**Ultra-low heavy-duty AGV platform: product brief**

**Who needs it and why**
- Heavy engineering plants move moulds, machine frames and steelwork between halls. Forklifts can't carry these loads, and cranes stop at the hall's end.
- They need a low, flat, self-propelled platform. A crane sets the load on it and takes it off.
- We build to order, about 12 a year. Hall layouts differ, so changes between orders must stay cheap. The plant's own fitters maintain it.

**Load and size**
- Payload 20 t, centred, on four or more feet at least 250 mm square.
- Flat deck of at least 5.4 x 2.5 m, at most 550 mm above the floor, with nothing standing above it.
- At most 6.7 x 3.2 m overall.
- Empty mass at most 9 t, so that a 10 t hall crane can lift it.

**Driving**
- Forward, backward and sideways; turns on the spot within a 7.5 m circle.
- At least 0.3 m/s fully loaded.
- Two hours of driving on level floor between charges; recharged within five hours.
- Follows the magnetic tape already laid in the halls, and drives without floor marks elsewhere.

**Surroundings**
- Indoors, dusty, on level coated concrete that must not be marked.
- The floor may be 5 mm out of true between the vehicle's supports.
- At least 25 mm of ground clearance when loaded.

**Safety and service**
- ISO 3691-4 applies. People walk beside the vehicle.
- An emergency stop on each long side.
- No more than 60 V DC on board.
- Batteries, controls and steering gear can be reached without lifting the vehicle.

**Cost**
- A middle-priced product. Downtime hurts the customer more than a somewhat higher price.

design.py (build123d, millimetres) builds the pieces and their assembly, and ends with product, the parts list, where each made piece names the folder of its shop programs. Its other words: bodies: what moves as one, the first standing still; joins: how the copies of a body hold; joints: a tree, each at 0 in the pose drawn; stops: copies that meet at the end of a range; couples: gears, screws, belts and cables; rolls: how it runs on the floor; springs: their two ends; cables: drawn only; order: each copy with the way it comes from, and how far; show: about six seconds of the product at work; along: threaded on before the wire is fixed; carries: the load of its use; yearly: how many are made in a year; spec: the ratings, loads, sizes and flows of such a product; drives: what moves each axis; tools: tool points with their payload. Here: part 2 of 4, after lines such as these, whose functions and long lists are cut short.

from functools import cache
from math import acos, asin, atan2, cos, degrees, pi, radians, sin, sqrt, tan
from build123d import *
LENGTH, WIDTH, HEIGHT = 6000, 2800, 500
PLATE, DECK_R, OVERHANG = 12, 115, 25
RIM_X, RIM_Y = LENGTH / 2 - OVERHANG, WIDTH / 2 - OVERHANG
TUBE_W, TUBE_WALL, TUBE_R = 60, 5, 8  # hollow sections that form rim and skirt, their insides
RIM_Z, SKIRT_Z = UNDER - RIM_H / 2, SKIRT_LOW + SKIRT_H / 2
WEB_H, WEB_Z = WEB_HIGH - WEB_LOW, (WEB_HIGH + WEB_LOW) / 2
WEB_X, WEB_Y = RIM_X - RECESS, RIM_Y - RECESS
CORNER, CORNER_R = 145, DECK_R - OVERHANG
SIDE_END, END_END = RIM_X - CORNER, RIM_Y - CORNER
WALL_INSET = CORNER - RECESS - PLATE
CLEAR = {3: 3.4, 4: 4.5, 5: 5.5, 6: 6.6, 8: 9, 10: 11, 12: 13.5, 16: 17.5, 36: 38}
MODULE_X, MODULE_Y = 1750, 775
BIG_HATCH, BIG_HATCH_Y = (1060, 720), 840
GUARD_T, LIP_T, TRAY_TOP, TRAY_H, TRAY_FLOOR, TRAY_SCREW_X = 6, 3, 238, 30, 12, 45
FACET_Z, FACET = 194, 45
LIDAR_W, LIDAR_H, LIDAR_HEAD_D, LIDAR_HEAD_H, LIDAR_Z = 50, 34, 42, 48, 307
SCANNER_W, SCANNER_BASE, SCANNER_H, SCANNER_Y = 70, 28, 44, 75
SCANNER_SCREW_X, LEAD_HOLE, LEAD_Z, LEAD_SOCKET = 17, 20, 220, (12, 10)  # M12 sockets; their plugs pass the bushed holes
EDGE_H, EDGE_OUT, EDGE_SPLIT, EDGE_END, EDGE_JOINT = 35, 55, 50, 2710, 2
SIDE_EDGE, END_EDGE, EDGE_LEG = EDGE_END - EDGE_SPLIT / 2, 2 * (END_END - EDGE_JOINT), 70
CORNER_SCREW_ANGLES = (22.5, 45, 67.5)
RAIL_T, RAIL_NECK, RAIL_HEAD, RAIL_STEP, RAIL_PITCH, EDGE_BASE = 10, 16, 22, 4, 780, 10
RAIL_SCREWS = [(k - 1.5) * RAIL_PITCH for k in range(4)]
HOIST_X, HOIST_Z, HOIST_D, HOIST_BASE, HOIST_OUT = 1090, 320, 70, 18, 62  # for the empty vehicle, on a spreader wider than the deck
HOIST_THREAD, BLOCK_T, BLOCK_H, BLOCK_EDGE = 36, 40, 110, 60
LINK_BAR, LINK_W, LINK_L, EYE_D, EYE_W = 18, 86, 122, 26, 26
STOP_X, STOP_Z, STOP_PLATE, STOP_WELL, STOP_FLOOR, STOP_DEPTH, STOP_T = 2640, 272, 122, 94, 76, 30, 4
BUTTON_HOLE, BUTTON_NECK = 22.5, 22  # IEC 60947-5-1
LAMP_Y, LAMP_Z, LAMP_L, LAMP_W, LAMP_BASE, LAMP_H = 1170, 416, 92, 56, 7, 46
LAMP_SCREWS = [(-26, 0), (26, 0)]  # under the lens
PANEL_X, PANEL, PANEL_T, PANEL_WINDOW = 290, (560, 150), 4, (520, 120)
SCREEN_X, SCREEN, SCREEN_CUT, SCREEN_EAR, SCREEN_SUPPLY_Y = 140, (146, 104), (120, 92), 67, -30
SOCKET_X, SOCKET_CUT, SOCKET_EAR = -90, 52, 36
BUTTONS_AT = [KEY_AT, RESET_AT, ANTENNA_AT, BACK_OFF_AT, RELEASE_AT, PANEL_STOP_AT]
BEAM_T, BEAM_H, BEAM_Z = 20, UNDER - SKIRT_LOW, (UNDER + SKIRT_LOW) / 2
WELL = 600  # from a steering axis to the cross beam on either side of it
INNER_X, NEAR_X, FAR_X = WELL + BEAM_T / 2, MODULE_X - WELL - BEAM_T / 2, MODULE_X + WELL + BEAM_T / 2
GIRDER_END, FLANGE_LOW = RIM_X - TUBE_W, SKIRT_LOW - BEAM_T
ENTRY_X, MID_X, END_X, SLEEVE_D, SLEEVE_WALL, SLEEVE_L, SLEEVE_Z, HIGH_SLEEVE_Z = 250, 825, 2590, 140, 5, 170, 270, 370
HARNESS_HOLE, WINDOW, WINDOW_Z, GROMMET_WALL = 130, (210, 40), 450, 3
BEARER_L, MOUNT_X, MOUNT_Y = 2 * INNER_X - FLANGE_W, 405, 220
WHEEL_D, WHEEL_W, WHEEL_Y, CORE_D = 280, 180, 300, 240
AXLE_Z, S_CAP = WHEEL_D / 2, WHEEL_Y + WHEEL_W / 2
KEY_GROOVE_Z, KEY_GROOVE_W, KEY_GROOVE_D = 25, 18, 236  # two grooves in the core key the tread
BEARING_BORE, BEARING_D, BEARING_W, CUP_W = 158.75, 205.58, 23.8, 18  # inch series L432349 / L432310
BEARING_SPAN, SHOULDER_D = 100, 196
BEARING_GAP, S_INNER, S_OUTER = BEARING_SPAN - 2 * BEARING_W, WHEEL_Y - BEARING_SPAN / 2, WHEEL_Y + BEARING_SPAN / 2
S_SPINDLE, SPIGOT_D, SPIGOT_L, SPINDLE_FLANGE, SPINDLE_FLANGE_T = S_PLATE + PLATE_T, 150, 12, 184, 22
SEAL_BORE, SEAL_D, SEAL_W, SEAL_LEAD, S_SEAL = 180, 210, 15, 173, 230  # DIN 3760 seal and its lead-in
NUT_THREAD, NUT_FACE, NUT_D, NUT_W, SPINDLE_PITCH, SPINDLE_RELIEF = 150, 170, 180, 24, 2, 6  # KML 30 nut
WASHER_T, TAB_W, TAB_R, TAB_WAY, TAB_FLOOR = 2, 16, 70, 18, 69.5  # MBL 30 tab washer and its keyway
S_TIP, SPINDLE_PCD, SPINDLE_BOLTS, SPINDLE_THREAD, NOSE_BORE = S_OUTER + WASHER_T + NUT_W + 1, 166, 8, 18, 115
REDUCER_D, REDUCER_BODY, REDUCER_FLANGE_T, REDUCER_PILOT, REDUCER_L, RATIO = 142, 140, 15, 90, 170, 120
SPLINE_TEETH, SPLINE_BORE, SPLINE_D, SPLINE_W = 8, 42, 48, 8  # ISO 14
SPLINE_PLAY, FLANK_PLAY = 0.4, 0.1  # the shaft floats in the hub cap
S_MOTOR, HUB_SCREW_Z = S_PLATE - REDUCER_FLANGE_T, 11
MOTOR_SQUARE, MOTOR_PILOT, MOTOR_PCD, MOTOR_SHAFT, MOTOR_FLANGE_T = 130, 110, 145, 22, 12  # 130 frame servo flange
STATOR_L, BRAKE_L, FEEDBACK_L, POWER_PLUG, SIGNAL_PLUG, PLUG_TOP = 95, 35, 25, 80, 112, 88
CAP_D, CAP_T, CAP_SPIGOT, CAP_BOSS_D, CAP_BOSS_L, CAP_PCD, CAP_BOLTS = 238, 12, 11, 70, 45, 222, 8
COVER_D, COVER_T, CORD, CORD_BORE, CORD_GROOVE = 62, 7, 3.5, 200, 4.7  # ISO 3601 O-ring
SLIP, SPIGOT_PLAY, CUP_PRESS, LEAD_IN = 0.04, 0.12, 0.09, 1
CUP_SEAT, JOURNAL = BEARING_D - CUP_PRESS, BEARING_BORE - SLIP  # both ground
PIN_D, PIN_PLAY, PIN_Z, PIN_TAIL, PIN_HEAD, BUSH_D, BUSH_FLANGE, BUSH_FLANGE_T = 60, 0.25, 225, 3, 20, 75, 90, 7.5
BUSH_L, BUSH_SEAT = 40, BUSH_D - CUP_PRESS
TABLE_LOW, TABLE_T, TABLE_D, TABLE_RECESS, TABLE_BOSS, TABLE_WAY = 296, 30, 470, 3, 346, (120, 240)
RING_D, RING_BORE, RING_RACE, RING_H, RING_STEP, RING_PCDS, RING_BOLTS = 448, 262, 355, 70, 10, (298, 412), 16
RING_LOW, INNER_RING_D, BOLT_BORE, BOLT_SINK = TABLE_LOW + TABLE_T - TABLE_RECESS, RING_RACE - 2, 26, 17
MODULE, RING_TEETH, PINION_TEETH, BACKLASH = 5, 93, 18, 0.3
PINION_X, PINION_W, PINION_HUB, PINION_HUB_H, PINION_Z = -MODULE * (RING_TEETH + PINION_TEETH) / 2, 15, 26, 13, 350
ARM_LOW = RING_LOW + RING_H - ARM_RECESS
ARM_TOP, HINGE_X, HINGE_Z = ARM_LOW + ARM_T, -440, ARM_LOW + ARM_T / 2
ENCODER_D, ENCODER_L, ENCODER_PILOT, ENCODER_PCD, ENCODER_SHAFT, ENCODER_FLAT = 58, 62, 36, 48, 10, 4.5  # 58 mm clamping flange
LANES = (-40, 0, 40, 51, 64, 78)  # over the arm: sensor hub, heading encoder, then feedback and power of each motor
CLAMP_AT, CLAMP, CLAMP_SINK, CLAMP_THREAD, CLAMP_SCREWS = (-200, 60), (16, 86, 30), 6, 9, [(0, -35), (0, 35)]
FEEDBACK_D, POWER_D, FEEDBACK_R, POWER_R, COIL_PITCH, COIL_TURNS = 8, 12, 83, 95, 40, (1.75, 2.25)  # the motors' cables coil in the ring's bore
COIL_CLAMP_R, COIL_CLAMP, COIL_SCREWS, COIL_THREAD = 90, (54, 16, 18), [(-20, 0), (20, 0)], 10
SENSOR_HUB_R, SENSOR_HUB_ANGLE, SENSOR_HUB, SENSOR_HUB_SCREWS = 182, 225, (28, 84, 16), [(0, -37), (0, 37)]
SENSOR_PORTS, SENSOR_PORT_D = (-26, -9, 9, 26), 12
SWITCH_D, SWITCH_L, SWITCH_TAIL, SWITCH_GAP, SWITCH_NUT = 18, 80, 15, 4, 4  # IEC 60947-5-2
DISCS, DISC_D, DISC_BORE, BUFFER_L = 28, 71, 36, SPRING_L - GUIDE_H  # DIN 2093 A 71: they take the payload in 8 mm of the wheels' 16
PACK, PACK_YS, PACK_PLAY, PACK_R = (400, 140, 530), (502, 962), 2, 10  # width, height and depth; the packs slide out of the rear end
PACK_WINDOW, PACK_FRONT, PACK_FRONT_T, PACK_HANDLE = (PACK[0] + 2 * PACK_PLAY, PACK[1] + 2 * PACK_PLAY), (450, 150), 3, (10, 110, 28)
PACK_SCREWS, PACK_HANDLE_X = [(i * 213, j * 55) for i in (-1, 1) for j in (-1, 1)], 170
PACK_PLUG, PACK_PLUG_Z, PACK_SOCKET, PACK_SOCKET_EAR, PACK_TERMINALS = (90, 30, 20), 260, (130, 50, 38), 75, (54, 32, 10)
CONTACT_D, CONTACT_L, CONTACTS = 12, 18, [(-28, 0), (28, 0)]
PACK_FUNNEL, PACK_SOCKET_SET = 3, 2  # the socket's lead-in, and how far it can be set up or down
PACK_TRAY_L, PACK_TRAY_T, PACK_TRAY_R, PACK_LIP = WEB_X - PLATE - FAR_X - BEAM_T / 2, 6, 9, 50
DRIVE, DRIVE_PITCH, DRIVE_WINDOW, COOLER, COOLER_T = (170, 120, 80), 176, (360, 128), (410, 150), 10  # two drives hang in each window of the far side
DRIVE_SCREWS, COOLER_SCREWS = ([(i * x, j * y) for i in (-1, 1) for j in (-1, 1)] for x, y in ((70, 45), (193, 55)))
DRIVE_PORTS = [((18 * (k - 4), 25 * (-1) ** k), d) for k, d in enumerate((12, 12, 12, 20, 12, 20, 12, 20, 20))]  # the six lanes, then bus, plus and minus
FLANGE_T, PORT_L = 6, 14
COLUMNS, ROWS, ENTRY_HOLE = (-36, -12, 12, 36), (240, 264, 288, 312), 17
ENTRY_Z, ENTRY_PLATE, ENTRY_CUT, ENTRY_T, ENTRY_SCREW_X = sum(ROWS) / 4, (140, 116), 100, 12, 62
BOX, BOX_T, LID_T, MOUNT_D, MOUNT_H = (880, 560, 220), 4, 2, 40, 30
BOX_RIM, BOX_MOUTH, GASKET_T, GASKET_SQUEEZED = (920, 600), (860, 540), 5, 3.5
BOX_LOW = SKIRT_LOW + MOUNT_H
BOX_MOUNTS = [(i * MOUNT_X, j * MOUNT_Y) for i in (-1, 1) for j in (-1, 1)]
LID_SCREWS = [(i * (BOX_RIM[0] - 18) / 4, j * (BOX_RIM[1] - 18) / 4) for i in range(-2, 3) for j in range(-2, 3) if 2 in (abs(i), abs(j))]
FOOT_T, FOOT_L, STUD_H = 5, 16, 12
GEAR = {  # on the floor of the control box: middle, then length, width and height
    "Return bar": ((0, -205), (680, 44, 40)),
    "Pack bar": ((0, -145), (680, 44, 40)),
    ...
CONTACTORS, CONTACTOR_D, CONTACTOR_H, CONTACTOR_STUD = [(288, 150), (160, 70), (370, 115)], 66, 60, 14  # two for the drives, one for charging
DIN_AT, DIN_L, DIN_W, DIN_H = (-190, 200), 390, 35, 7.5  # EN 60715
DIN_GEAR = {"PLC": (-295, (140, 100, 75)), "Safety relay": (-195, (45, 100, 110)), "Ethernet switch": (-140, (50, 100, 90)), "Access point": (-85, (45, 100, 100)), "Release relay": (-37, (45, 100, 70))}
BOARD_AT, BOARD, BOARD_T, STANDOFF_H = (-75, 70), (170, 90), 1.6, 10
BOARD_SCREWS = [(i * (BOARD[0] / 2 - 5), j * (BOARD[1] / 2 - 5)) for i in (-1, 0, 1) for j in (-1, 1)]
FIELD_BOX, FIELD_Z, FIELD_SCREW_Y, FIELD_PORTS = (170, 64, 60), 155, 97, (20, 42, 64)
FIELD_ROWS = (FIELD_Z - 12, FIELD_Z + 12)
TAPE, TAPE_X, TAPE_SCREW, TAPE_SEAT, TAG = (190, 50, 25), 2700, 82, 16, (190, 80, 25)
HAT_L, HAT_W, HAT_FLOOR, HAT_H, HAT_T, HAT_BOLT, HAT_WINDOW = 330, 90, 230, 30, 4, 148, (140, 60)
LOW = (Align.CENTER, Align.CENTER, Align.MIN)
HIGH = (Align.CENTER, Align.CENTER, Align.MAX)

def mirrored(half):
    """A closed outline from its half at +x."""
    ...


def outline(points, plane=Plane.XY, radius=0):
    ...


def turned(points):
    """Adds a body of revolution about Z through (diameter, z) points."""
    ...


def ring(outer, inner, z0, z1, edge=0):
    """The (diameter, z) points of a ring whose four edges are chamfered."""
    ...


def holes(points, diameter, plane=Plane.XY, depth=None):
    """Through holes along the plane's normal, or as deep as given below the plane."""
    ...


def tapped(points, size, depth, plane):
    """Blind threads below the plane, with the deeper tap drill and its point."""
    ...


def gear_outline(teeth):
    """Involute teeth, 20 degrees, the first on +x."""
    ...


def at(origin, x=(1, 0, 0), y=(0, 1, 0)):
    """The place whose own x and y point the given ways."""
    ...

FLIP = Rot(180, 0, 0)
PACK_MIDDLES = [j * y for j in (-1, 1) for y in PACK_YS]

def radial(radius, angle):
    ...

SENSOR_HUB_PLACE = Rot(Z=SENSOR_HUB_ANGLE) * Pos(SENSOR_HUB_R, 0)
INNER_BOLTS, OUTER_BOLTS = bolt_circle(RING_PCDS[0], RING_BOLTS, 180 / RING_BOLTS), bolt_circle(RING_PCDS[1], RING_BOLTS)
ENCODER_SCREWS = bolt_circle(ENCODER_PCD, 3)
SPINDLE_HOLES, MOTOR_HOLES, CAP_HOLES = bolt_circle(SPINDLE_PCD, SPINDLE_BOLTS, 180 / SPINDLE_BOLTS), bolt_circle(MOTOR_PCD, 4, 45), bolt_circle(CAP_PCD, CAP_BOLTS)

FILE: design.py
def spindle_profiles():
    """Spigot side, seal land, journal and thread, and the bore from either end, as (diameter, z) from the flange's inner face."""
    spigot, seat, tip, c = SPIGOT_D - SPIGOT_PLAY, S_INNER - S_SPINDLE, S_TIP - S_SPINDLE, LEAD_IN
    thread, root, crest = S_OUTER - S_SPINDLE + 1, NUT_THREAD - 2 * SPINDLE_PITCH, NUT_THREAD - SLIP
    pilot, pilot_end, room, room_end = REDUCER_D + SLIP, S_MOTOR + REDUCER_PILOT - S_SPINDLE + 2, REDUCER_BODY + 1, S_MOTOR + REDUCER_L - S_SPINDLE + 1
    inner = [(spigot - 2 * c, -SPIGOT_L), (spigot, c - SPIGOT_L), (spigot, 0), (SPINDLE_FLANGE - 2 * c, 0), (SPINDLE_FLANGE, c)]
    outer = [(SPINDLE_FLANGE, SPINDLE_FLANGE_T - c), (SPINDLE_FLANGE - 2 * c, SPINDLE_FLANGE_T), (SEAL_BORE, SPINDLE_FLANGE_T), (SEAL_BORE, seat - 4), (SEAL_LEAD, seat), (JOURNAL, seat)]
    nose = [(JOURNAL, thread - SPINDLE_RELIEF - c), (JOURNAL - 2 * c, thread - SPINDLE_RELIEF), (root, thread - SPINDLE_RELIEF), (root, thread), (crest, thread), (crest, tip - 2), (root, tip)]
    mouth = [(NOSE_BORE + 2 * c, tip), (NOSE_BORE, tip - c)]
    bore = [(NOSE_BORE, room_end), (room - 8, room_end), (room, room_end - 4), (room, pilot_end + c), (pilot, pilot_end), (pilot, c - SPIGOT_L), (pilot + 2 * c, -SPIGOT_L)]
    return inner, outer, nose, mouth, bore


TAB_WAY_L = S_TIP - S_OUTER - 3  # from the tip to the centre of its round end


@cache
def make_spindle():
    with BuildPart() as part:
        turned([p for stretch in spindle_profiles() for p in stretch])
        tapped(SPINDLE_HOLES, 10, SPINDLE_THREAD, Plane(FLIP))
        with BuildSketch(Plane.YZ.offset(TAB_FLOOR)), Locations((0, S_TIP - S_SPINDLE)):
            SlotCenterToCenter(2 * TAB_WAY_L, TAB_WAY, rotation=90)
        extrude(amount=TAB_WAY, mode=Mode.SUBTRACT)
    return part.part


def core_bore(seal):
    """From one end of the core to the shoulder in its middle, as (diameter, z); the seal has a seat and a shoulder of its own."""
    end, step, seat = WHEEL_W / 2, WHEEL_Y - S_SEAL - SEAL_W, [(CUP_SEAT, BEARING_GAP / 2), (SHOULDER_D, BEARING_GAP / 2)]
    if seal:
        return [(SEAL_D + 2, end), (SEAL_D, end - 3), (SEAL_D, step), (BEARING_D + 1, step), (CUP_SEAT, step - 2), *seat]
    return [(BEARING_D + 2, end), (CUP_SEAT, end - 3), *seat]


CORE_RIM, CORE_THREAD = [(CORE_D - 2 * LEAD_IN, WHEEL_W / 2), (CORE_D, WHEEL_W / 2 - LEAD_IN)], 22
KEY_GROOVE = [(CORE_D, KEY_GROOVE_Z + KEY_GROOVE_W / 2), (KEY_GROOVE_D, KEY_GROOVE_Z + KEY_GROOVE_W / 2), (KEY_GROOVE_D, KEY_GROOVE_Z - KEY_GROOVE_W / 2), (CORE_D, KEY_GROOVE_Z - KEY_GROOVE_W / 2)]


def other_end(points):
    return [(d, -z) for d, z in reversed(points)]


@cache
def make_wheel_core():
    cap_end, seal_end = ([*reversed(core_bore(seal)), *CORE_RIM, *KEY_GROOVE] for seal in (False, True))
    with BuildPart() as part:
        turned([*cap_end, *other_end(seal_end)])
        tapped(CAP_HOLES, 8, CORE_THREAD, Plane.XY.offset(WHEEL_W / 2))
    return part.part


TREAD_W, TREAD_EDGE = WHEEL_W - 4, 5
TREAD_FACE = [(WHEEL_D, TREAD_W / 2 - TREAD_EDGE), (WHEEL_D - 2 * TREAD_EDGE, TREAD_W / 2)]


@cache
def make_tread():
    """Polyurethane rubber of 95 Shore A, cured hot on the blasted and primed core."""
    half = [*TREAD_FACE, (CORE_D, TREAD_W / 2), *KEY_GROOVE]
    with BuildPart() as part:
        turned([*half, *other_end(half)])
    return part.part


CORD_Z = -CAP_SPIGOT / 2


def cap_profiles():
    """Inner side and bore, as (diameter, z) from the face that lies on the wheel."""
    spigot, c = CUP_SEAT - SPIGOT_PLAY, LEAD_IN
    inner = [(CAP_BOSS_D - 2 * c, -CAP_BOSS_L), (CAP_BOSS_D, c - CAP_BOSS_L), (CAP_BOSS_D, -CAP_SPIGOT), (spigot - 2 * c, -CAP_SPIGOT), (spigot, c - CAP_SPIGOT), (spigot, 0), (CAP_D, 0)]
    outer = [(CAP_D, CAP_T - c), (CAP_D - 2 * c, CAP_T)]
    return inner, outer, [(COVER_D + 2 * c, CAP_T), (COVER_D, CAP_T - c), (COVER_D, CAP_T - COVER_T), (SPLINE_BORE, CAP_T - COVER_T)], [(SPLINE_BORE, 4 - CAP_BOSS_L), (SPLINE_D + 2 * c, -CAP_BOSS_L)]


@cache
def make_hub_cap():
    with BuildPart() as part:
        turned([p for stretch in cap_profiles() for p in stretch])
        revolve(outline([(d / 2, z) for d, z in ring(BEARING_D, CORD_BORE, CORD_Z - CORD_GROOVE / 2, CORD_Z + CORD_GROOVE / 2)], Plane.XZ), axis=Axis.Z, mode=Mode.SUBTRACT)
        with PolarLocations(SPLINE_D / 2, SPLINE_TEETH):
            Box(SPLINE_W, SPLINE_W, 2 * CAP_BOSS_L, align=(Align.MAX, Align.CENTER, Align.CENTER), mode=Mode.SUBTRACT)
        holes(CAP_HOLES, CLEAR[8])
    return part.part


# ---- Trays, box and brackets


def bent(points, thickness, plane):
    """The section of a bent strip from the corners of its middle line; the inside radius is one thickness."""
    with BuildSketch(plane) as sketch:
        with BuildLine():
            FilletPolyline(*points, radius=1.5 * thickness)
            offset(amount=thickness / 2, side=Side.BOTH, kind=Kind.ARC)
        make_face()
        for end, before in ((points[0], points[1]), (points[-1], points[-2])):
            with Locations(Pos(end) * Rot(Z=degrees(atan2(end[1] - before[1], end[0] - before[0])))):
                Rectangle(thickness, 1.2 * thickness, align=(Align.MIN, Align.CENTER), mode=Mode.SUBTRACT)
    return sketch.sketch


@cache
def make_pack_tray():
    """A channel along x whose floor is z = 0; the pack slides in it."""
    t, width = PACK_TRAY_T, PACK_WINDOW[0]
    with BuildPart() as part:
        with BuildSketch(Plane.YZ):
            with Locations((0, -t)):
                RectangleRounded(width + 2 * t, 4 * PACK_LIP, PACK_TRAY_R + t, align=(Align.CENTER, Align.MIN))
            RectangleRounded(width, 4 * PACK_LIP, PACK_TRAY_R, align=(Align.CENTER, Align.MIN), mode=Mode.SUBTRACT)
            Rectangle(2 * width, 2 * PACK_LIP, mode=Mode.INTERSECT)
        extrude(amount=PACK_TRAY_L / 2, both=True)
    return part.part


COOLER_HOLES = [(i * DRIVE_PITCH / 2 + x, y) for i in (-1, 1) for x, y in DRIVE_SCREWS]


@cache
def make_cooling_plate():
    with BuildPart() as part:
        with BuildSketch():
            RectangleRounded(*COOLER, COOLER_T)
        extrude(amount=COOLER_T)
        holes(COOLER_HOLES, CLEAR[5])
        holes(COOLER_SCREWS, CLEAR[6])
    return part.part


def feet(middle, length):
    return [(middle[0] + i * (length + FOOT_L) / 2, middle[1]) for i in (-1, 1)]


FLOOR_THREADS = [p for middle, size in GEAR.values() for p in feet(middle, size[0])] + [p for middle in CONTACTORS for p in feet(middle, CONTACTOR_D)]
DIN_THREADS = feet(DIN_AT, DIN_L - 2 * FOOT_L)
BOARD_THREADS = [(BOARD_AT[0] + x, BOARD_AT[1] + y) for x, y in BOARD_SCREWS]
ENTRIES = [(ENTRY_X, -1), (-ENTRY_X, -1), (PANEL_X, 1)]  # x, and the wall at -y or +y
ENTRY_WALLS = [Plane((x, side * BOX[1] / 2, ENTRY_Z - BOX_LOW), x_dir=(1, 0, 0), z_dir=(0, side, 0)) for x, side in ENTRIES]
BOX_WALL = BOX[2] - BOX_T  # up to the rim


@cache
def make_control_box():
    """Underside on z = 0: the floor and the two long walls. Ends and rim are welded on all round."""
    t, y = BOX_T, (BOX[1] - BOX_T) / 2
    with BuildPart() as part:
        extrude(bent([(-y, BOX_WALL), (-y, t / 2), (y, t / 2), (y, BOX_WALL)], t, Plane.YZ), BOX[0] / 2 - t, both=True)
        for wall in ENTRY_WALLS:
            with BuildSketch(wall):
                RectangleRounded(ENTRY_CUT, ENTRY_CUT, t)
            extrude(amount=-t, mode=Mode.SUBTRACT)
            holes([(i * ENTRY_SCREW_X, 0) for i in (-1, 1)], 4, wall, t)
        holes(BOX_MOUNTS, CLEAR[8])
        holes(FLOOR_THREADS + DIN_THREADS, 4)
        holes(BOARD_THREADS, 3)
    return part.part


@cache
def make_box_end():
    with BuildPart() as part:
        with BuildSketch() as sketch:
            Rectangle(BOX[1], BOX_WALL, align=(Align.CENTER, Align.MIN))
            fillet(sketch.vertices().group_by(Axis.Y)[0], 2 * BOX_T)
        extrude(amount=BOX_T / 2, both=True)
    return part.part


def lid_layer(thickness, hole, mouth):
    with BuildSketch() as sketch:
        RectangleRounded(*BOX_RIM, 2 * BOX_T)
        if mouth:
            RectangleRounded(*BOX_MOUTH, 2 * BOX_T, mode=Mode.SUBTRACT)
    extrude(sketch.sketch, thickness)
    holes(LID_SCREWS, hole)


@cache
def make_box_rim():
    with BuildPart() as part:
        lid_layer(BOX_T, 4, True)
    return part.part


@cache
def make_lid_gasket():
    """Closed-cell foam, drawn at its free thickness."""
    with BuildPart() as part:
        lid_layer(GASKET_T, CLEAR[5], True)
    return part.part


@cache
def make_box_lid():
    with BuildPart() as part:
        lid_layer(LID_T, CLEAR[4], False)
    return part.part


@cache
def make_output_board():
    with BuildPart() as part:
        Box(*BOARD, BOARD_T, align=LOW)
        holes(BOARD_SCREWS, 3.2)
    return part.part


@cache
def make_sensor_bracket():
    """A non-magnetic hat section that hangs from z = 0. The sensor lies in it and reads through the window, so that the floor is its skid."""
    t, x = HAT_T, (HAT_FLOOR - HAT_T) / 2
    with BuildPart() as part:
        extrude(bent([(-HAT_L / 2, -t / 2), (-x, -t / 2), (-x, t / 2 - HAT_H), (x, t / 2 - HAT_H), (x, -t / 2), (HAT_L / 2, -t / 2)], t, Plane.XZ), HAT_W / 2, both=True)
        holes([(i * HAT_BOLT, 0) for i in (-1, 1)], CLEAR[8])
        holes([(i * TAPE_SCREW, 0) for i in (-1, 1)], 5)
        with BuildSketch():
            RectangleRounded(*HAT_WINDOW, 2 * t)
        extrude(amount=-HAT_H, mode=Mode.SUBTRACT)
    return part.part


# ---- Bought: screws

CAP_HEAD = {4: (7, 3), 5: (8.5, 4), 6: (10, 5), 8: (13, 6), 10: (16, 8), 12: (18, 10), 16: (24, 14)}  # head and key
BUTTON_HEAD = {3: (5.7, 1.65, 2), 4: (7.6, 2.2, 2.5), 5: (9.5, 2.75, 3)}  # head, height and key


@cache
def make_screw(size, length, kind="cap"):
    """ISO 4762 "cap", ISO 7380 "button", ISO 10642 "sunk" or ISO 4026 "set"."""
    shank = [(0, -length), (size - 1, -length), (size, 0.5 - length)]
    if kind == "cap":
        (head, key), top = CAP_HEAD[size], size
        crown = [(size, 0), (head, 0), (head, 0.9 * top), (head - 0.2 * top, top)]
    elif kind == "button":
        head, top, key = BUTTON_HEAD[size]
        crown = [(size, 0), (head, 0), (head, 0.15 * top), (0.85 * head, 0.6 * top), (0.5 * head, top)]
    elif kind == "sunk":
        top, key = 0, 0.625 * size
        crown = [(size, -0.62 * size), (2.24 * size, 0)]
    else:
        top, key, crown = 0, size / 2, [(size, 0)]
    with BuildPart() as part:
        turned([*shank, *crown, (0, top)])
        with BuildSketch(Plane.XY.offset(top)):
            RegularPolygon(key / 2, 6, major_radius=False)
        extrude(amount=-0.35 * size, mode=Mode.SUBTRACT)
    return part.part


@cache
def make_nut(size, flats, height):
    with BuildPart() as part:
        with BuildSketch():
            RegularPolygon(flats / 2, 6, major_radius=False)
        extrude(amount=height)
        holes([(0, 0)], size)
    return part.part


@cache
def make_standoff():
    with BuildPart() as part:
        with BuildSketch():
            RegularPolygon(2.75, 6, major_radius=False)
        extrude(amount=STANDOFF_H)
        Cylinder(1.5, 6, align=HIGH)
        holes([(0, 0)], 3, Plane.XY.offset(STANDOFF_H), 7)
    return part.part


@cache
def make_ring(outer, inner, width, edge=0):
    """A plain bought ring that stands on z = 0: a seal, a panel nut."""
    with BuildPart() as part:
        turned(ring(outer, inner, 0, width, edge))
    return part.part


# ---- Bought: wheel drive


@cache
def make_motor_stator():
    """The flange's face is z = 0, the motor lies behind it, its plugs point to +y."""
    with BuildPart() as part:
        with BuildSketch():
            RectangleRounded(MOTOR_SQUARE, MOTOR_SQUARE, 10)
        extrude(amount=-MOTOR_FLANGE_T)
        with BuildSketch():
            RegularPolygon(MOTOR_SQUARE / 2 - 1, 8, major_radius=False, rotation=22.5)
        extrude(amount=-STATOR_L)
        Cylinder(MOTOR_PILOT / 2, 5, align=LOW)
        with Locations(Plane((0, PLUG_TOP, -POWER_PLUG), z_dir=(0, 1, 0))):
            Cylinder(13, 30, align=HIGH)
        holes([(0, 0)], 71, Plane.XY.offset(-MOTOR_FLANGE_T), STATOR_L - 2 * MOTOR_FLANGE_T)
        holes([(0, 0)], MOTOR_SHAFT + 0.1)
        holes(MOTOR_HOLES, CLEAR[8])
    return part.part


@cache
def make_motor_rotor():
    with BuildPart() as part:
        back = -STATOR_L - BRAKE_L
        turned([(0, back - 12), (10, back - 12), (10, back), (MOTOR_SHAFT, back), (MOTOR_SHAFT, MOTOR_FLANGE_T - STATOR_L + 0.1), (70, MOTOR_FLANGE_T - STATOR_L + 0.1), (70, -MOTOR_FLANGE_T - 0.1), (MOTOR_SHAFT, -MOTOR_FLANGE_T - 0.1), (MOTOR_SHAFT, 39), (MOTOR_SHAFT - 2, 40), (0, 40)])
        with Locations((0, 0, 10)):
            Box(MOTOR_SHAFT / 2 + 2.5, 6, 28, align=(Align.MIN, Align.CENTER, Align.MIN))
    return part.part


@cache
def make_motor_brake():
    with BuildPart() as part:
        turned([(MOTOR_SHAFT + 0.1, -STATOR_L), (120, -STATOR_L), (120, 4 - STATOR_L - BRAKE_L), (112, -STATOR_L - BRAKE_L), (MOTOR_SHAFT + 0.1, -STATOR_L - BRAKE_L)])
        with Locations(Plane((0, PLUG_TOP, -SIGNAL_PLUG), z_dir=(0, 1, 0))):
            Cylinder(9, 32, align=HIGH)
    return part.part


@cache
def make_motor_encoder():
    front = -STATOR_L - BRAKE_L
    with BuildPart() as part:
        turned([(0, front - 13), (10.2, front - 13), (10.2, front - 0.2), (24, front - 0.2), (24, front), (90, front), (90, front - FEEDBACK_L + 3), (84, front - FEEDBACK_L), (0, front - FEEDBACK_L)])
    return part.part


SUN_END, CARRIER_END, CARRIER_D, HUB_D, OUTPUT_D = 120, 160, 115, 44, 55
HUB_SCREW_FACE = Plane((-HUB_D / 2, 0, HUB_SCREW_Z), z_dir=(-1, 0, 0))


@cache
def make_reducer_housing():
    """The motor's face is z = 0."""
    with BuildPart() as part:
        outside = [(MOTOR_PILOT, 0), (SPINDLE_FLANGE, 0), (SPINDLE_FLANGE, REDUCER_FLANGE_T), (REDUCER_D, REDUCER_FLANGE_T), (REDUCER_D, REDUCER_PILOT - 2), (REDUCER_BODY, REDUCER_PILOT), (REDUCER_BODY, REDUCER_L - 5), (REDUCER_BODY - 10, REDUCER_L)]
        inside = [(OUTPUT_D + 0.1, REDUCER_L), (OUTPUT_D + 0.1, CARRIER_END + 0.1), (CARRIER_D + 0.1, CARRIER_END + 0.1), (CARRIER_D + 0.1, SUN_END), (20.1, SUN_END), (20.1, 50.1), (HUB_D + 0.1, 50.1), (HUB_D + 0.1, 6), (MOTOR_PILOT, 6)]
        turned(outside + inside)
        holes(SPINDLE_HOLES, CLEAR[10])
        holes(MOTOR_HOLES, 8)
        holes([(0, 0)], 6, HUB_SCREW_FACE.offset(SPINDLE_FLANGE / 2), SPINDLE_FLANGE / 2 + 5)  # for the key
    return part.part


@cache
def make_reducer_input():
    with BuildPart() as part:
        turned([(MOTOR_SHAFT, 6), (HUB_D, 6), (HUB_D, 50), (20, 50), (20, SUN_END), (0, SUN_END), (0, 42), (MOTOR_SHAFT, 42)])
        Box(MOTOR_SHAFT / 2 + 2.8, 6, 40, align=(Align.MIN, Align.CENTER, Align.MIN), mode=Mode.SUBTRACT)
        holes([(0, 0)], 5, HUB_SCREW_FACE, HUB_D / 2)
    return part.part


@cache
def make_reducer_output():
    end, root, collar = S_CAP + 2 - S_MOTOR, SPLINE_BORE - SPLINE_PLAY, REDUCER_L + 2
    with BuildPart() as part:
        turned([(0, SUN_END + 0.1), (CARRIER_D, SUN_END + 0.1), (CARRIER_D, CARRIER_END), (OUTPUT_D, CARRIER_END), (OUTPUT_D, collar), (root, collar), (root, end - 1), (root - 2, end), (0, end)])
        with Locations((0, 0, collar)), PolarLocations((SPLINE_D - SPLINE_PLAY) / 2, SPLINE_TEETH):
            Box(SPLINE_W, SPLINE_W - FLANK_PLAY, end - collar - 2, align=(Align.MAX, Align.CENTER, Align.MIN))
    return part.part


@cache
def make_bearing(cup=False):
    """The cup's back face is z = 0; the cone, with its rollers, bears on z = BEARING_W."""
    with BuildPart() as part:
        if cup:
            turned([(192, 0), (BEARING_D - 3, 0), (BEARING_D, 1.5), (BEARING_D, CUP_W), (200, CUP_W)])
        else:
            turned([(BEARING_BORE, 0), (170, 0), (192.3, 1), (199.9, CUP_W), (176, BEARING_W), (BEARING_BORE + 3, BEARING_W), (BEARING_BORE, BEARING_W - 1.5)])
    return part.part


@cache
def make_lock_nut():
    with BuildPart() as part:
        turned([(NUT_THREAD, 0), (NUT_FACE, 0), (NUT_D, 3), (NUT_D, NUT_W), (NUT_THREAD, NUT_W)])
        with PolarLocations(NUT_D / 2, 4):
            Box(12, 14, 2 * NUT_W, mode=Mode.SUBTRACT)
    return part.part


@cache
def make_tab_washer():  # of its outer tabs, only the one that is bent into the nut is drawn
    with BuildPart() as part:
        turned(ring(NUT_FACE, NUT_THREAD, 0, WASHER_T))
        with Locations((TAB_R, 0, 0)):
            Box(8, TAB_W, WASHER_T, align=(Align.MIN, Align.CENTER, Align.MIN))
        extrude(outline([(u - NUT_FACE / 2, z) for u, z in ((1.5, 0), (-1.5, 0), (-1.5, 10), (0.5, 10), (0.5, WASHER_T), (1.5, WASHER_T))], Plane.XZ), 6, both=True)
    return part.part


@cache
def make_o_ring():
    with BuildPart() as part:
        Torus((CORD_BORE + CORD) / 2, CORD / 2)
    return part.part


RUBBER_PRESS = 0.3  # on the rubber-coated rims of seals and covers


@cache
def make_end_cover():  # a steel cup under 1 mm of rubber, drawn as one material
    with BuildPart() as part:
        turned([(COVER_D - 6, 0), (COVER_D - 0.5, 0), (COVER_D + RUBBER_PRESS, 1), (COVER_D + RUBBER_PRESS, COVER_T), (0, COVER_T), (0, COVER_T - 2), (COVER_D - 6, COVER_T - 2)])
    return part.part


# ---- Bought: steering and suspension

RACE_Z, RACE_H, RACE_IN = RING_H / 2, 10, 11


@cache
def make_outer_ring():  # lip seals and grease nipples are left undrawn
    top, bore_d = RING_H - RING_STEP, RING_RACE + 2
    with BuildPart() as part:
        extrude(Pos(0, 0, RING_STEP) * gear_outline(RING_TEETH), top - RING_STEP, dir=(0, 0, 1))
        Cylinder(RING_D / 2, RING_STEP, align=LOW)
        revolve(outline([(0, 0), (bore_d / 2, 0), (bore_d / 2, RACE_Z - RACE_H - 2), (RING_RACE / 2 - RACE_IN, RACE_Z), (bore_d / 2, RACE_Z + RACE_H + 2), (bore_d / 2, top), (0, top)], Plane.XZ), axis=Axis.Z, mode=Mode.SUBTRACT)
        with Locations(Plane.XY.offset(top)), Locations(*OUTER_BOLTS):
            CounterBoreHole(CLEAR[16] / 2, BOLT_BORE / 2, BOLT_SINK)
    return part.part


@cache
def make_inner_ring():
    with BuildPart() as part:
        race = [(INNER_RING_D, RACE_Z - RACE_H - 0.1), (RING_RACE - 2 * RACE_IN - 0.2, RACE_Z), (INNER_RING_D, RACE_Z + RACE_H + 0.1)]
        turned([(RING_BORE, RING_STEP), (INNER_RING_D, RING_STEP), *race, (INNER_RING_D, RING_H), (RING_BORE, RING_H)])
        holes(INNER_BOLTS, 16, Plane.XY.offset(RING_H), 32)
    return part.part


@cache
def make_bush():
    with BuildPart() as part:
        turned([(PIN_D, BUSH_FLANGE_T - BUSH_L), (BUSH_D - 2, BUSH_FLANGE_T - BUSH_L), (BUSH_D, BUSH_FLANGE_T - BUSH_L + 2), (BUSH_D, 0), (BUSH_FLANGE, 0), (BUSH_FLANGE, BUSH_FLANGE_T), (PIN_D + 2, BUSH_FLANGE_T), (PIN_D, BUSH_FLANGE_T - 1)])
    return part.part


@cache
def make_buffer():  # the stack of disc springs is drawn as a plain tube
    with BuildPart() as part:
        turned(ring(DISC_D, DISC_BORE, 0, BUFFER_L))
    return part.part


@cache
def make_encoder():
    """Its flange is z = 0, its shaft points down, its plug to -x."""
    with BuildPart() as part:
        turned([(ENCODER_SHAFT + 0.1, -10), (ENCODER_PILOT, -10), (ENCODER_PILOT, 0), (ENCODER_D, 0), (ENCODER_D, ENCODER_L + 6), (0, ENCODER_L + 6), (0, 20.1), (20.1, 20.1), (20.1, 9.9), (ENCODER_SHAFT + 0.1, 9.9)])
        with Locations(Plane((-ENCODER_D / 2 - PORT_L, 0, WINDOW_Z - ARM_LOW), z_dir=(-1, 0, 0))):
            Cylinder(6, PORT_L + 5, align=HIGH)
        holes(ENCODER_SCREWS, 4, Plane(FLIP), 8)
    return part.part


@cache
def make_encoder_shaft():
    with BuildPart() as part:
        turned([(0, -30), (ENCODER_SHAFT - 1, -30), (ENCODER_SHAFT, -29.5), (ENCODER_SHAFT, 10), (20, 10), (20, 20), (0, 20)])
        with Locations((-ENCODER_FLAT, 0, -12)):
            Box(2, ENCODER_SHAFT, 20, align=(Align.MAX, Align.CENTER, Align.MAX), mode=Mode.SUBTRACT)
    return part.part


@cache
def make_proximity_switch():
    """Its face is z = 0; the threaded barrel sets the gap, a nut locks it, and its lead is moulded on."""
    with BuildPart() as part:
        Cylinder(SWITCH_D / 2, SWITCH_L, align=LOW)
        Cylinder(4, SWITCH_L + SWITCH_TAIL, align=LOW)
    return part.part


@cache
def make_sensor_hub():
    """The switches and the lead to the drive plug into it from above, under the module's hatch."""
    with BuildPart() as part:
        Box(*SENSOR_HUB, align=LOW)
        with Locations(*[(0, y, SENSOR_HUB[2]) for y in SENSOR_PORTS]):
            Cylinder(SENSOR_PORT_D / 2, PORT_L, align=LOW)
        holes(SENSOR_HUB_SCREWS, CLEAR[4])
    return part.part


@cache
def make_cable_clamp():  # its two halves are drawn as one
    """Grips the motors' cables on the arm, where their coil begins."""
    lanes = Plane((0, -CLAMP_AT[1], WINDOW_Z - ARM_TOP), x_dir=(0, 1, 0), z_dir=(1, 0, 0))
    with BuildPart() as part:
        Box(*CLAMP, align=LOW)
        holes([(y, 0) for y in LANES[2::2]], FEEDBACK_D, lanes)
        holes([(y, 0) for y in LANES[3::2]], POWER_D, lanes)
        with Locations(Plane.XY.offset(CLAMP[2])), Locations(*CLAMP_SCREWS):
            CounterBoreHole(CLEAR[5] / 2, 5, CLAMP_SINK)
    return part.part


@cache
def make_coil_clamp():  # its two halves are drawn as one
    """Grips one motor's cables on the turntable, where their coil ends."""
    with BuildPart() as part:
        Box(*COIL_CLAMP, align=LOW)
        for radius, d in ((FEEDBACK_R, FEEDBACK_D), (POWER_R, POWER_D)):
            holes([(radius - COIL_CLAMP_R, COIL_CLAMP[2] / 2)], d, Plane.XZ)
        holes(COIL_SCREWS, CLEAR[5])
    return part.part


@cache
def make_grommet(length, width):
    """Lines a hole of this size in a cross beam."""
    with BuildPart() as part:
        for grow, half, mode in ((2 * GROMMET_WALL, BEAM_T / 2 + GROMMET_WALL, Mode.ADD), (4 * GROMMET_WALL, BEAM_T / 2, Mode.SUBTRACT), (0, BEAM_T / 2, Mode.ADD), (-2 * GROMMET_WALL, BEAM_T, Mode.SUBTRACT)):
            with BuildSketch():
                if length > width:
                    SlotOverall(length + grow, width + grow)
                else:
                    Circle((width + grow) / 2)
            extrude(amount=half, both=True, mode=mode)
    return part.part


@cache
def make_lead_bush():
    """Its collar lies on z = 0, on the inner face of the wall; a barb grips the hole."""
    with BuildPart() as part:
        turned([(LEAD_HOLE - 4, -TUBE_WALL), (LEAD_HOLE - 1, -TUBE_WALL), (LEAD_HOLE + 0.8, -2.5), (LEAD_HOLE, -2.5), (LEAD_HOLE, 0), (LEAD_HOLE + 4, 0), (LEAD_HOLE + 4, 2), (LEAD_HOLE - 2, 2), (LEAD_HOLE - 4, 1)])
    return part.part


# ---- Bought: fittings


def edge_section(plane):
    """The safety edge across its length: x outward from the skirt to a round nose."""
    with BuildSketch(plane) as sketch:
        Rectangle(EDGE_OUT, EDGE_H, align=(Align.MIN, Align.CENTER))
        fillet(sketch.vertices().group_by(Axis.X)[-1], EDGE_H / 2 - 3)
    return sketch.sketch

def rail_section(plane):
    half = [(0, RAIL_NECK / 2), (RAIL_STEP, RAIL_NECK / 2), (RAIL_STEP, RAIL_HEAD / 2), (RAIL_T - 2, RAIL_HEAD / 2), (RAIL_T, RAIL_NECK / 2)]
    return outline([*[(x, -y) for x, y in half], *reversed(half)], plane)


@cache
def make_edge_rail(length):
    with BuildPart() as part:
        extrude(rail_section(Plane.YZ), length / 2 - RAIL_T, both=True)
        holes([(x, 0) for x in RAIL_SCREWS], CLEAR[5], Plane.XZ)
    return part.part


@cache
def make_safety_edge(length):
    """Along x, standing out to +y, with closed ends."""
    with BuildPart() as part:
        extrude(edge_section(Plane.YZ), length / 2, both=True)
        extrude(rail_section(Plane.YZ), length / 2 - RAIL_T, both=True, mode=Mode.SUBTRACT)
        with Locations((0, RAIL_T, 0)):  # room for the rail's screws
            Box(length - 2 * RAIL_T, 8, 12, mode=Mode.SUBTRACT)
        with BuildSketch(Plane.YZ):  # the switching chamber
            with Locations((EDGE_OUT - 21, 0)):
                SlotOverall(30, EDGE_H - 12)
        extrude(amount=length / 2 - RAIL_T, both=True, mode=Mode.SUBTRACT)
    return part.part


@cache
def make_corner_edge():
    """About the centre of the corner bend: a short leg at the end (+x), a longer one at the side (+y)."""
    at_end, at_side = Plane((CORNER_R, 0, 0), x_dir=(1, 0, 0), z_dir=(0, -1, 0)), Plane((0, CORNER_R, 0), x_dir=(0, 1, 0), z_dir=(-1, 0, 0))
    with BuildPart() as part:
        revolve(edge_section(at_end), axis=Axis.Z, revolution_arc=90)
        extrude(edge_section(at_end), CORNER - CORNER_R, dir=(0, -1, 0))
        extrude(edge_section(at_side), EDGE_LEG, dir=(-1, 0, 0))
        for angle in CORNER_SCREW_ANGLES:
            with Locations(radial(CORNER_R + EDGE_OUT, angle)):
                CounterBoreHole(CLEAR[5] / 2, 5, EDGE_OUT - EDGE_BASE, EDGE_OUT + 1)
    return part.part


LINK_OUT, LINK_R = HOIST_BASE + 19, (LINK_W - LINK_BAR) / 2
LINK_REST = LINK_R - sqrt((LINK_R - LINK_BAR / 2) ** 2 - (EYE_W / 2) ** 2) - EYE_D / 2


@cache
def make_hoist_swivel():
    """Bears on z = 0; the link passes through its lug along x."""
    with BuildPart() as part:
        shank = PLATE + BLOCK_T
        turned([(0, -shank), (HOIST_THREAD - 4, -shank), (HOIST_THREAD, 2 - shank), (HOIST_THREAD, 0), (HOIST_D, 0), (HOIST_D, HOIST_BASE - 4), (HOIST_D - 8, HOIST_BASE), (0, HOIST_BASE)])
        with BuildSketch(Plane.YZ) as lug:
            with Locations((0, HOIST_BASE - 1)):
                Rectangle(56, HOIST_OUT - HOIST_BASE + 1, align=(Align.CENTER, Align.MIN))
            fillet(lug.vertices().group_by(Axis.Y)[-1], 24)
            with Locations((0, LINK_OUT)):
                Circle(EYE_D / 2, mode=Mode.SUBTRACT)
        extrude(amount=EYE_W / 2, both=True)
    return part.part


@cache
def make_hoist_link():
    """Hangs to -y from the middle of its upper bar."""
    r, straight = LINK_R, LINK_L - LINK_W
    with BuildPart() as part:
        with BuildLine() as path:
            CenterArc((0, -r), r, 0, 180)
            Line((-r, -r), (-r, -r - straight))
            CenterArc((0, -r - straight), r, 180, 180)
            Line((r, -r - straight), (r, -r))
        with BuildSketch(Plane((r, -r, 0), z_dir=(0, 1, 0))):
            Circle(LINK_BAR / 2)
        sweep(path=path.line)
    return part.part


def clipped(length, width, z):
    """An oblong with its corners cut off, as the lamp is seen from the front."""
    x, y = length / 2, width / 2
    return outline(mirrored([(x - 0.75 * y, -y), (x, -0.4 * y), (x, 0.4 * y), (x - 0.75 * y, y)]), Plane.XY.offset(z))


@cache
def make_lamp_base():
    with BuildPart() as part:
        extrude(clipped(LAMP_L, LAMP_W, 0), LAMP_BASE, dir=(0, 0, 1))
        Cylinder(LEAD_HOLE / 2 - 1, 12, align=HIGH)  # the lead's gland
        holes(LAMP_SCREWS, CLEAR[4])
    return part.part


@cache
def make_lamp_lens():
    step = (LAMP_BASE + LAMP_H) / 2
    with BuildPart() as part:
        loft([clipped(LAMP_L - 8, LAMP_W - 6, LAMP_BASE), clipped(LAMP_L - 16, LAMP_W - 12, step)], ruled=True)
        loft([clipped(LAMP_L - 26, LAMP_W - 22, step), clipped(LAMP_L - 46, LAMP_W - 42, LAMP_H)], ruled=True)
        holes(LAMP_SCREWS, 9, Plane.XY.offset(LAMP_BASE + 3), 3)
    return part.part


@cache
def make_lidar_body():
    """Its back lies on y = 0; it hangs head down."""
    with BuildPart() as part:
        with BuildSketch() as sketch:
            Rectangle(LIDAR_W, LIDAR_W, align=(Align.CENTER, Align.MIN))
            fillet(sketch.vertices().group_by(Axis.Y)[-1], 8)
        extrude(amount=LIDAR_H / 2, both=True)
        holes([(i * SCANNER_SCREW_X, 0) for i in (-1, 1)], 4, Plane.XZ, 10)
        with Locations(Plane.XZ):
            Cylinder(LEAD_SOCKET[0] / 2, LEAD_SOCKET[1], align=LOW)
    return part.part


@cache
def make_lidar_head():
    with BuildPart() as part:
        with Locations((0, LIDAR_W / 2, -LIDAR_H / 2)):
            Cylinder(LIDAR_HEAD_D / 2, LIDAR_HEAD_H, align=HIGH)
        fillet(part.edges().sort_by(Axis.Z)[0], 6)
    return part.part


@cache
def make_scanner_base():
    with BuildPart() as part:
        with BuildSketch():
            RectangleRounded(SCANNER_W, SCANNER_W, 8)
        extrude(amount=SCANNER_BASE)
        holes([(i * SCANNER_SCREW_X, 0) for i in (-1, 1)], 4, Plane(FLIP), 10)
        with Locations(Plane.XZ.offset(SCANNER_W / 2)), Locations((0, LEAD_Z - FACET_Z - TRAY_FLOOR)):
            Cylinder(LEAD_SOCKET[0] / 2, LEAD_SOCKET[1], align=LOW)
    return part.part


@cache
def make_scanner_head():
    with BuildPart() as part:
        with BuildSketch(Plane.XY.offset(SCANNER_BASE)):
            Circle(SCANNER_W / 2 - 3)
            Rectangle(SCANNER_W - 6, SCANNER_W / 2, align=(Align.CENTER, Align.MAX))
        extrude(amount=SCANNER_H)
    return part.part


NECK_L = 42


@cache
def make_panel_device(kind):
    """Goes through a 22.5 hole from the front (z = 0), and takes a ring nut."""
    front = {"stop": [(30, 0), (30, 6), (24, 10), (0, 10)], "key": [(30, 0), (30, 12), (20, 16), (0, 16)], "reset": [(30, 0), (30, 9), (24, 9), (24, 12), (0, 12)], "socket": [(30, 0), (30, 14), (26, 18), (0, 18)], "antenna": [(42, 0), (42, 10), (30, 22), (0, 24)]}[kind]
    with BuildPart() as part:
        turned([(0, -NECK_L), (BUTTON_NECK - 2, -NECK_L), (BUTTON_NECK - 2, -14), (BUTTON_NECK, -14), (BUTTON_NECK, 0), *front])
    return part.part


@cache
def make_stop_head():
    with BuildPart() as part:
        turned([(0, 10), (20, 10), (20, 16), (40, 18), (40, 27), (36, 30), (20, 32), (0, 32.5)])
    return part.part


ISOLATOR = (70, 70, 60)


@cache
def make_isolator():
    """Lies behind z = 0 and puts its neck through the panel."""
    with BuildPart() as part:
        Box(*ISOLATOR, align=HIGH)
        Cylinder(BUTTON_NECK / 2, 14, align=LOW)
    return part.part


@cache
def make_isolator_knob():  # the handle and the nut that holds the switch are drawn as one
    with BuildPart() as part:
        Cylinder(30, 14, align=LOW)
        Box(56, 14, 28, align=LOW)
        Cylinder(BUTTON_NECK / 2, 12, align=LOW, mode=Mode.SUBTRACT)
    return part.part


SCREEN_D, SOCKET_D, BEZEL = 36, 50, 6


@cache
def make_screen():
    with BuildPart() as part:
        with BuildSketch():
            RectangleRounded(*SCREEN, 4)
        extrude(amount=BEZEL)
        Box(SCREEN_CUT[0] - 2, SCREEN_CUT[1] - 2, SCREEN_D, align=HIGH)
        with Locations((0, 0, BEZEL)):
            Box(98, 58, 2, mode=Mode.SUBTRACT)
        holes([(i * SCREEN_EAR, 0) for i in (-1, 1)], CLEAR[4])
    return part.part


@cache
def make_charge_socket():
    with BuildPart() as part:
        with BuildSketch():
            RectangleRounded(62, 2 * SOCKET_EAR + 14, 10)
        extrude(amount=BEZEL)
        turned([(0, -SOCKET_D), (SOCKET_CUT - 1, -SOCKET_D), (SOCKET_CUT - 1, 22), (SOCKET_CUT - 7, 25), (0, 25)])
        holes([(0, j * SOCKET_EAR) for j in (-1, 1)], CLEAR[4])
    return part.part


# ---- Bought: electrics


@cache
def make_pack():
    """Its front lies on z = 0, about the middle of its window; the plug on its back mates as it slides home."""
    with BuildPart() as part:
        with BuildSketch():
            RectangleRounded(*PACK_FRONT, PACK_FRONT_T)
        extrude(amount=PACK_FRONT_T)
        with BuildSketch(), Locations((0, -PACK_PLAY)):
            RectangleRounded(*PACK[:2], PACK_R)
        extrude(amount=-PACK[2])
        with Locations((0, PACK_PLUG_Z - WEB_Z, -PACK[2])):
            Box(*PACK_PLUG, align=HIGH)
        holes(CONTACTS, CONTACT_D, Plane(Pos(0, PACK_PLUG_Z - WEB_Z, -PACK[2] - PACK_PLUG[2]) * FLIP), CONTACT_L + 1)  # sprung contact sleeves
        bar, length, out = PACK_HANDLE
        for i in (-1, 1):
            with BuildSketch(Plane.YZ.offset(i * PACK_HANDLE_X)):
                RectangleRounded(length, 2 * out, 1.5 * bar)
                RectangleRounded(length - 2 * bar, 2 * out - bar, bar, mode=Mode.SUBTRACT)
                Rectangle(length, out, align=(Align.CENTER, Align.MIN), mode=Mode.INTERSECT)
            extrude(amount=bar / 2, both=True)
        holes(PACK_SCREWS, CLEAR[6])
    return part.part


@cache
def make_pack_socket():
    """Its back is z = 0; minus, plus and data each have two terminals on top, so that a second pack can be looped on."""
    with BuildPart() as part:
        Box(*PACK_SOCKET, align=LOW)
        Box(2 * PACK_SOCKET_EAR + 20, 30, FLANGE_T, align=LOW)
        with Locations((0, 0, PACK_SOCKET[2])):
            Box(PACK_PLUG[0] + 1, PACK_PLUG[1] + 1, PACK_PLUG[2], align=HIGH, mode=Mode.SUBTRACT)
        chamfer(part.faces().sort_by(Axis.Z)[-1].inner_wires()[0].edges(), PACK_FUNNEL)
        with Locations(Plane((0, PACK_SOCKET[1] / 2, PACK_SOCKET[2] / 2), x_dir=(1, 0, 0), z_dir=(0, 1, 0))), Locations(*[(i * x, 0) for i in (-1, 1) for x in PACK_TERMINALS]):
            Cylinder(9, PORT_L, align=LOW)
        with BuildSketch(), Locations(*[(i * PACK_SOCKET_EAR, 0) for i in (-1, 1)]):  # slots set its height over the welded tray
            SlotCenterToCenter(2 * PACK_SOCKET_SET, CLEAR[6], rotation=90)
        extrude(amount=FLANGE_T, mode=Mode.SUBTRACT)
    return part.part


@cache
def make_pack_contact():
    """The pin of one pole; within the socket it is joined to that pole's terminals."""
    with BuildPart() as part:
        Cylinder(CONTACT_D / 2, CONTACT_L, align=LOW)
        chamfer(part.edges().sort_by(Axis.Z)[-1], 2 * LEAD_IN)
    return part.part


@cache
def make_servo_drive():
    """Its back is z = 0; the sockets stand on its front in two rows, 36 apart."""
    with BuildPart() as part:
        Box(*DRIVE, align=LOW)
        for point, d in DRIVE_PORTS:
            with Locations((*point, DRIVE[2])):
                Cylinder(d / 2, PORT_L, align=LOW)
        holes(DRIVE_SCREWS, 5, Plane(FLIP), 12)
    return part.part


STUD_XS = [i * ENTRY_X + x for i in (-1, 1) for x in COLUMNS] + [-140, -70, 0, 70, 140, PANEL_X + COLUMNS[3]]


@cache
def make_gear(name):  # a bar or strip is built up from rail, terminals, fuse holders and covers, and drawn as one block
    """A unit for the floor of the control box, with a foot at each end; the bars have a row of terminals."""
    length, width, height = GEAR[name][1]
    with BuildPart() as part:
        Box(length, width, height, align=LOW)
        Box(length + 2 * FOOT_L, min(width, 30), FOOT_T, align=LOW)
        if name.endswith(("bar", "strip")):
            with Locations(*[(x, 0, height) for x in STUD_XS]):
                Cylinder(9, STUD_H, align=LOW)
        holes(feet((0, 0), length), CLEAR[4])
    return part.part


@cache
def make_contactor():
    with BuildPart() as part:
        Cylinder(CONTACTOR_D / 2, CONTACTOR_H, align=LOW)
        Box(CONTACTOR_D + 2 * FOOT_L, 20, FOOT_T, align=LOW)
        with Locations(*[(i * CONTACTOR_STUD, 0, CONTACTOR_H) for i in (-1, 1)]):
            Cylinder(9, STUD_H, align=LOW)
        holes(feet((0, 0), CONTACTOR_D), CLEAR[4])
    return part.part


def din_section(filled=False):
    x, t = DIN_W / 2, 1
    hat = [(x - 4, 0), (x - 4, DIN_H - t), (x, DIN_H - t), (x, DIN_H)]
    return outline(mirrored(hat if filled else [*hat, (x - 4 - t, DIN_H), (x - 4 - t, t)]), Plane.YZ)


@cache
def make_din_rail():
    with BuildPart() as part:
        extrude(din_section(), DIN_L / 2, both=True)
        holes(feet((0, 0), DIN_L - 2 * FOOT_L), CLEAR[4])
    return part.part


@cache
def make_din_gear(name):
    """Snaps over the lips of the rail, which stands on z = 0."""
    length, width, height = DIN_GEAR[name][1]
    with BuildPart() as part:
        with Locations((0, 0, DIN_H)):
            Box(length, width, height, align=LOW)
        for j in (-1, 1):
            hook = [(DIN_W / 2, DIN_H), (DIN_W / 2, DIN_H - 1), (DIN_W / 2 - 0.6, DIN_H - 1), (DIN_W / 2 + 1, DIN_H - 4), (DIN_W / 2 + 2, DIN_H - 4), (DIN_W / 2 + 2, DIN_H)]
            extrude(outline([(j * y, z) for y, z in hook], Plane.YZ), length / 2, both=True)
    return part.part


@cache
def make_entry_plate():
    with BuildPart() as part:
        with BuildSketch():
            RectangleRounded(*ENTRY_PLATE, 8)
        extrude(amount=ENTRY_T)
        holes([(x, z - ENTRY_Z) for x in COLUMNS for z in ROWS], ENTRY_HOLE)
        holes([(i * ENTRY_SCREW_X, 0) for i in (-1, 1)], CLEAR[4])
    return part.part


@cache
def make_rubber_mount():
    with BuildPart() as part:
        turned([(0, -18), (8, -18), (8, 0), (MOUNT_D, 0), (MOUNT_D, MOUNT_H), (8, MOUNT_H), (8, MOUNT_H - 12), (0, MOUNT_H - 12)])
    return part.part


@cache
def make_field_box():
    """Its back is z = 0; the trunk plugs in from above, the devices from the front."""
    with BuildPart() as part:
        Box(*FIELD_BOX, align=LOW)
        Box(2 * FIELD_SCREW_Y + 20, 30, FLANGE_T, align=LOW)
        with Locations(*[(x, z - FIELD_Z, FIELD_BOX[2]) for x in (0, *FIELD_PORTS, *[-x for x in FIELD_PORTS]) for z in FIELD_ROWS]):
            Cylinder(7, PORT_L, align=LOW)
        holes([(i * FIELD_SCREW_Y, 0) for i in (-1, 1)], CLEAR[6])
    return part.part


@cache
def make_floor_sensor(size):
    """Its reading face is z = 0."""
    with BuildPart() as part:
        with BuildSketch():
            RectangleRounded(*size[:2], 5)
        extrude(amount=size[2])
        with Locations(*[(i * TAPE_SCREW, 0, size[2]) for i in (-1, 1)]):
            CounterBoreHole(CLEAR[5] / 2, 5, size[2] - TAPE_SEAT)
    return part.part


# ---- Where the copies stand. Every list goes by quarter, end, side, module or wheel, in these orders.

QUARTERS, ENDS, SIDES = [(1, -1), (1, 1), (-1, 1), (-1, -1)], (1, -1), (-1, 1)
X, Y, UP, DOWN = (1, 0, 0), (0, 1, 0), (0, 0, 1), (0, 0, -1)


def each(frames, *places):
    return [frame * place for frame in frames for place in places]


def screws(points, z):
    return [Pos(x, y, z) for x, y in points]


def from_below(points, z):
    return [Pos(x, y, z) * FLIP for x, y in points]


def lying(x, y, z):
    """A flat piece in each quarter, turned over where the quarter is a mirror image."""
    return [at((i * x, j * y, z), (i, 0, 0), (0, j, 0)) for i, j in QUARTERS]


def standing(x, ys, z):
    """Lengthwise upright plates in each quarter."""
    return [at((i * x, j * y, z), (i, 0, 0), UP) for i, j in QUARTERS for y in ys]


def on_side(x, j, z):
    return at((x, j * WEB_Y, z), (-j, 0, 0), UP)


def along_sides(y, z):
    return [at((0, j * y, z), (j, 0, 0), (0, j, 0)) for j in SIDES]


def along_ends(x, z):
    return [at((i * x, 0, z), (0, -i, 0), (i, 0, 0)) for i in ENDS]


def across(x, z):
    return [at((i * x, 0, z), (0, i, 0), UP) for i in ENDS]


DECK_Z, CORNER_X, CORNER_Y = HEIGHT - PLATE / 2, RIM_X - CORNER_R, RIM_Y - CORNER_R
DECKS, SIDE_WEBS = lying(0, 0, DECK_Z), standing(0, [WEB_Y - PLATE / 2], WEB_Z)
WALLS = [at((i * (SIDE_END + WALL_INSET / 2), j * (END_END + WALL_INSET / 2), 0), (j, -i, 0), (i, j, 0)) * Pos(0, PLATE, 0) for i, j in QUARTERS]
LIDAR_WALLS, SCANNER_WALLS = WALLS[0::2], WALLS[1::2]
INWARD = at((0, -PLATE, WEB_Z), X, UP)
HOISTS = [on_side(i * HOIST_X, j, HOIST_Z) for i, j in QUARTERS]
STOPS = [on_side(i * STOP_X, j, STOP_Z) for i, j in (QUARTERS[0], *QUARTERS[2:])]  # at the front left, drives take the place and the panel has the button
LAMPS = [at((i * RIM_X, j * LAMP_Y, LAMP_Z), (0, i, 0), UP) for i, j in QUARTERS]
SIDE_EDGES = [at((i * (EDGE_END - SIDE_EDGE / 2), j * RIM_Y, SKIRT_Z), (j, 0, 0), (0, j, 0)) for i, j in QUARTERS]
END_EDGES, CORNER_EDGES = along_ends(RIM_X, SKIRT_Z), lying(CORNER_X, CORNER_Y, SKIRT_Z)
FRONT = on_side(PANEL_X, 1, WEB_Z) * Pos(0, 0, PANEL_T)
STOP_SEAT, NUT_T = STOP_T - STOP_DEPTH, 6
BUTTONS = [FRONT * Pos(*p) for p in BUTTONS_AT]
STOP_SWITCHES = each(STOPS, Pos(0, 0, STOP_SEAT)) + BUTTONS[5:]

# Every arm trails the same way: as the load comes on, the frame shifts 7 mm over the braked wheels, and the wheelbase stays.
MODULES = [Pos(i * MODULE_X, j * MODULE_Y) * Rot(Z=180) for i, j in QUARTERS]
HINGES = [module * at((HINGE_X, 0, HINGE_Z), (j, 0, 0), UP) for module, (i, j) in zip(MODULES, QUARTERS)]
ROCKERS = each(MODULES, at((0, 0, PIN_Z), Y, UP))
PIVOTS = HINGES + ROCKERS
UNITS = each(MODULES, *[at((0, 0, AXLE_Z), (-e, 0, 0), UP) for e in (1, -1)])
MOTORS = each(UNITS, Pos(0, 0, S_MOTOR))
BEARINGS = each(UNITS, Pos(0, 0, WHEEL_Y - BEARING_GAP / 2) * FLIP, Pos(0, 0, WHEEL_Y + BEARING_GAP / 2))
ENCODERS = each(MODULES, Pos(PINION_X, 0, ARM_LOW))
SENSOR_HUBS = each(MODULES, Pos(0, 0, ARM_TOP) * SENSOR_HUB_PLACE)
COIL_CLAMPS = each(MODULES, *[Rot(Z=a) * Pos(COIL_CLAMP_R, 0, TABLE_LOW + TABLE_T) for a in (180, 0)])
INNER_BEAMS = across(INNER_X, BEAM_Z)
HINGE_BEAMS, SPRING_BEAMS = ([at((i * MODULE_X + e * (WELL + BEAM_T / 2), 0, BEAM_Z), Y, UP) for i in ENDS] for e in (1, -1))
DRIVE_XS = {1: END_X, -1: -MID_X}  # by end: beside its hinge beam
COOLERS = [on_side(DRIVE_XS[i], 1, WEB_Z) for i in ENDS]
SERVOS = [at((DRIVE_XS[i] - j * DRIVE_PITCH / 2, WEB_Y, WEB_Z), X, UP) for i, j in QUARTERS]
PACKS = [at((-WEB_X, y, WEB_Z), (0, -1, 0), UP) for y in PACK_MIDDLES]
PACK_SOCKETS = [at((-FAR_X - BEAM_T / 2, y, PACK_PLUG_Z), (0, -1, 0), UP) for y in PACK_MIDDLES]
FIELD_BOXES = across(FAR_X + BEAM_T / 2, FIELD_Z)
BEARER_YS = [j * (BIG_HATCH_Y + k * MOUNT_Y) for j in SIDES for k in (1, -1)]
HATS = [at((i * TAPE_X, 0, FLANGE_LOW), Y, (-1, 0, 0)) for i in ENDS] + [Pos(0, BEARER_YS[k], FLANGE_LOW) for k in (0, 2, 1)]
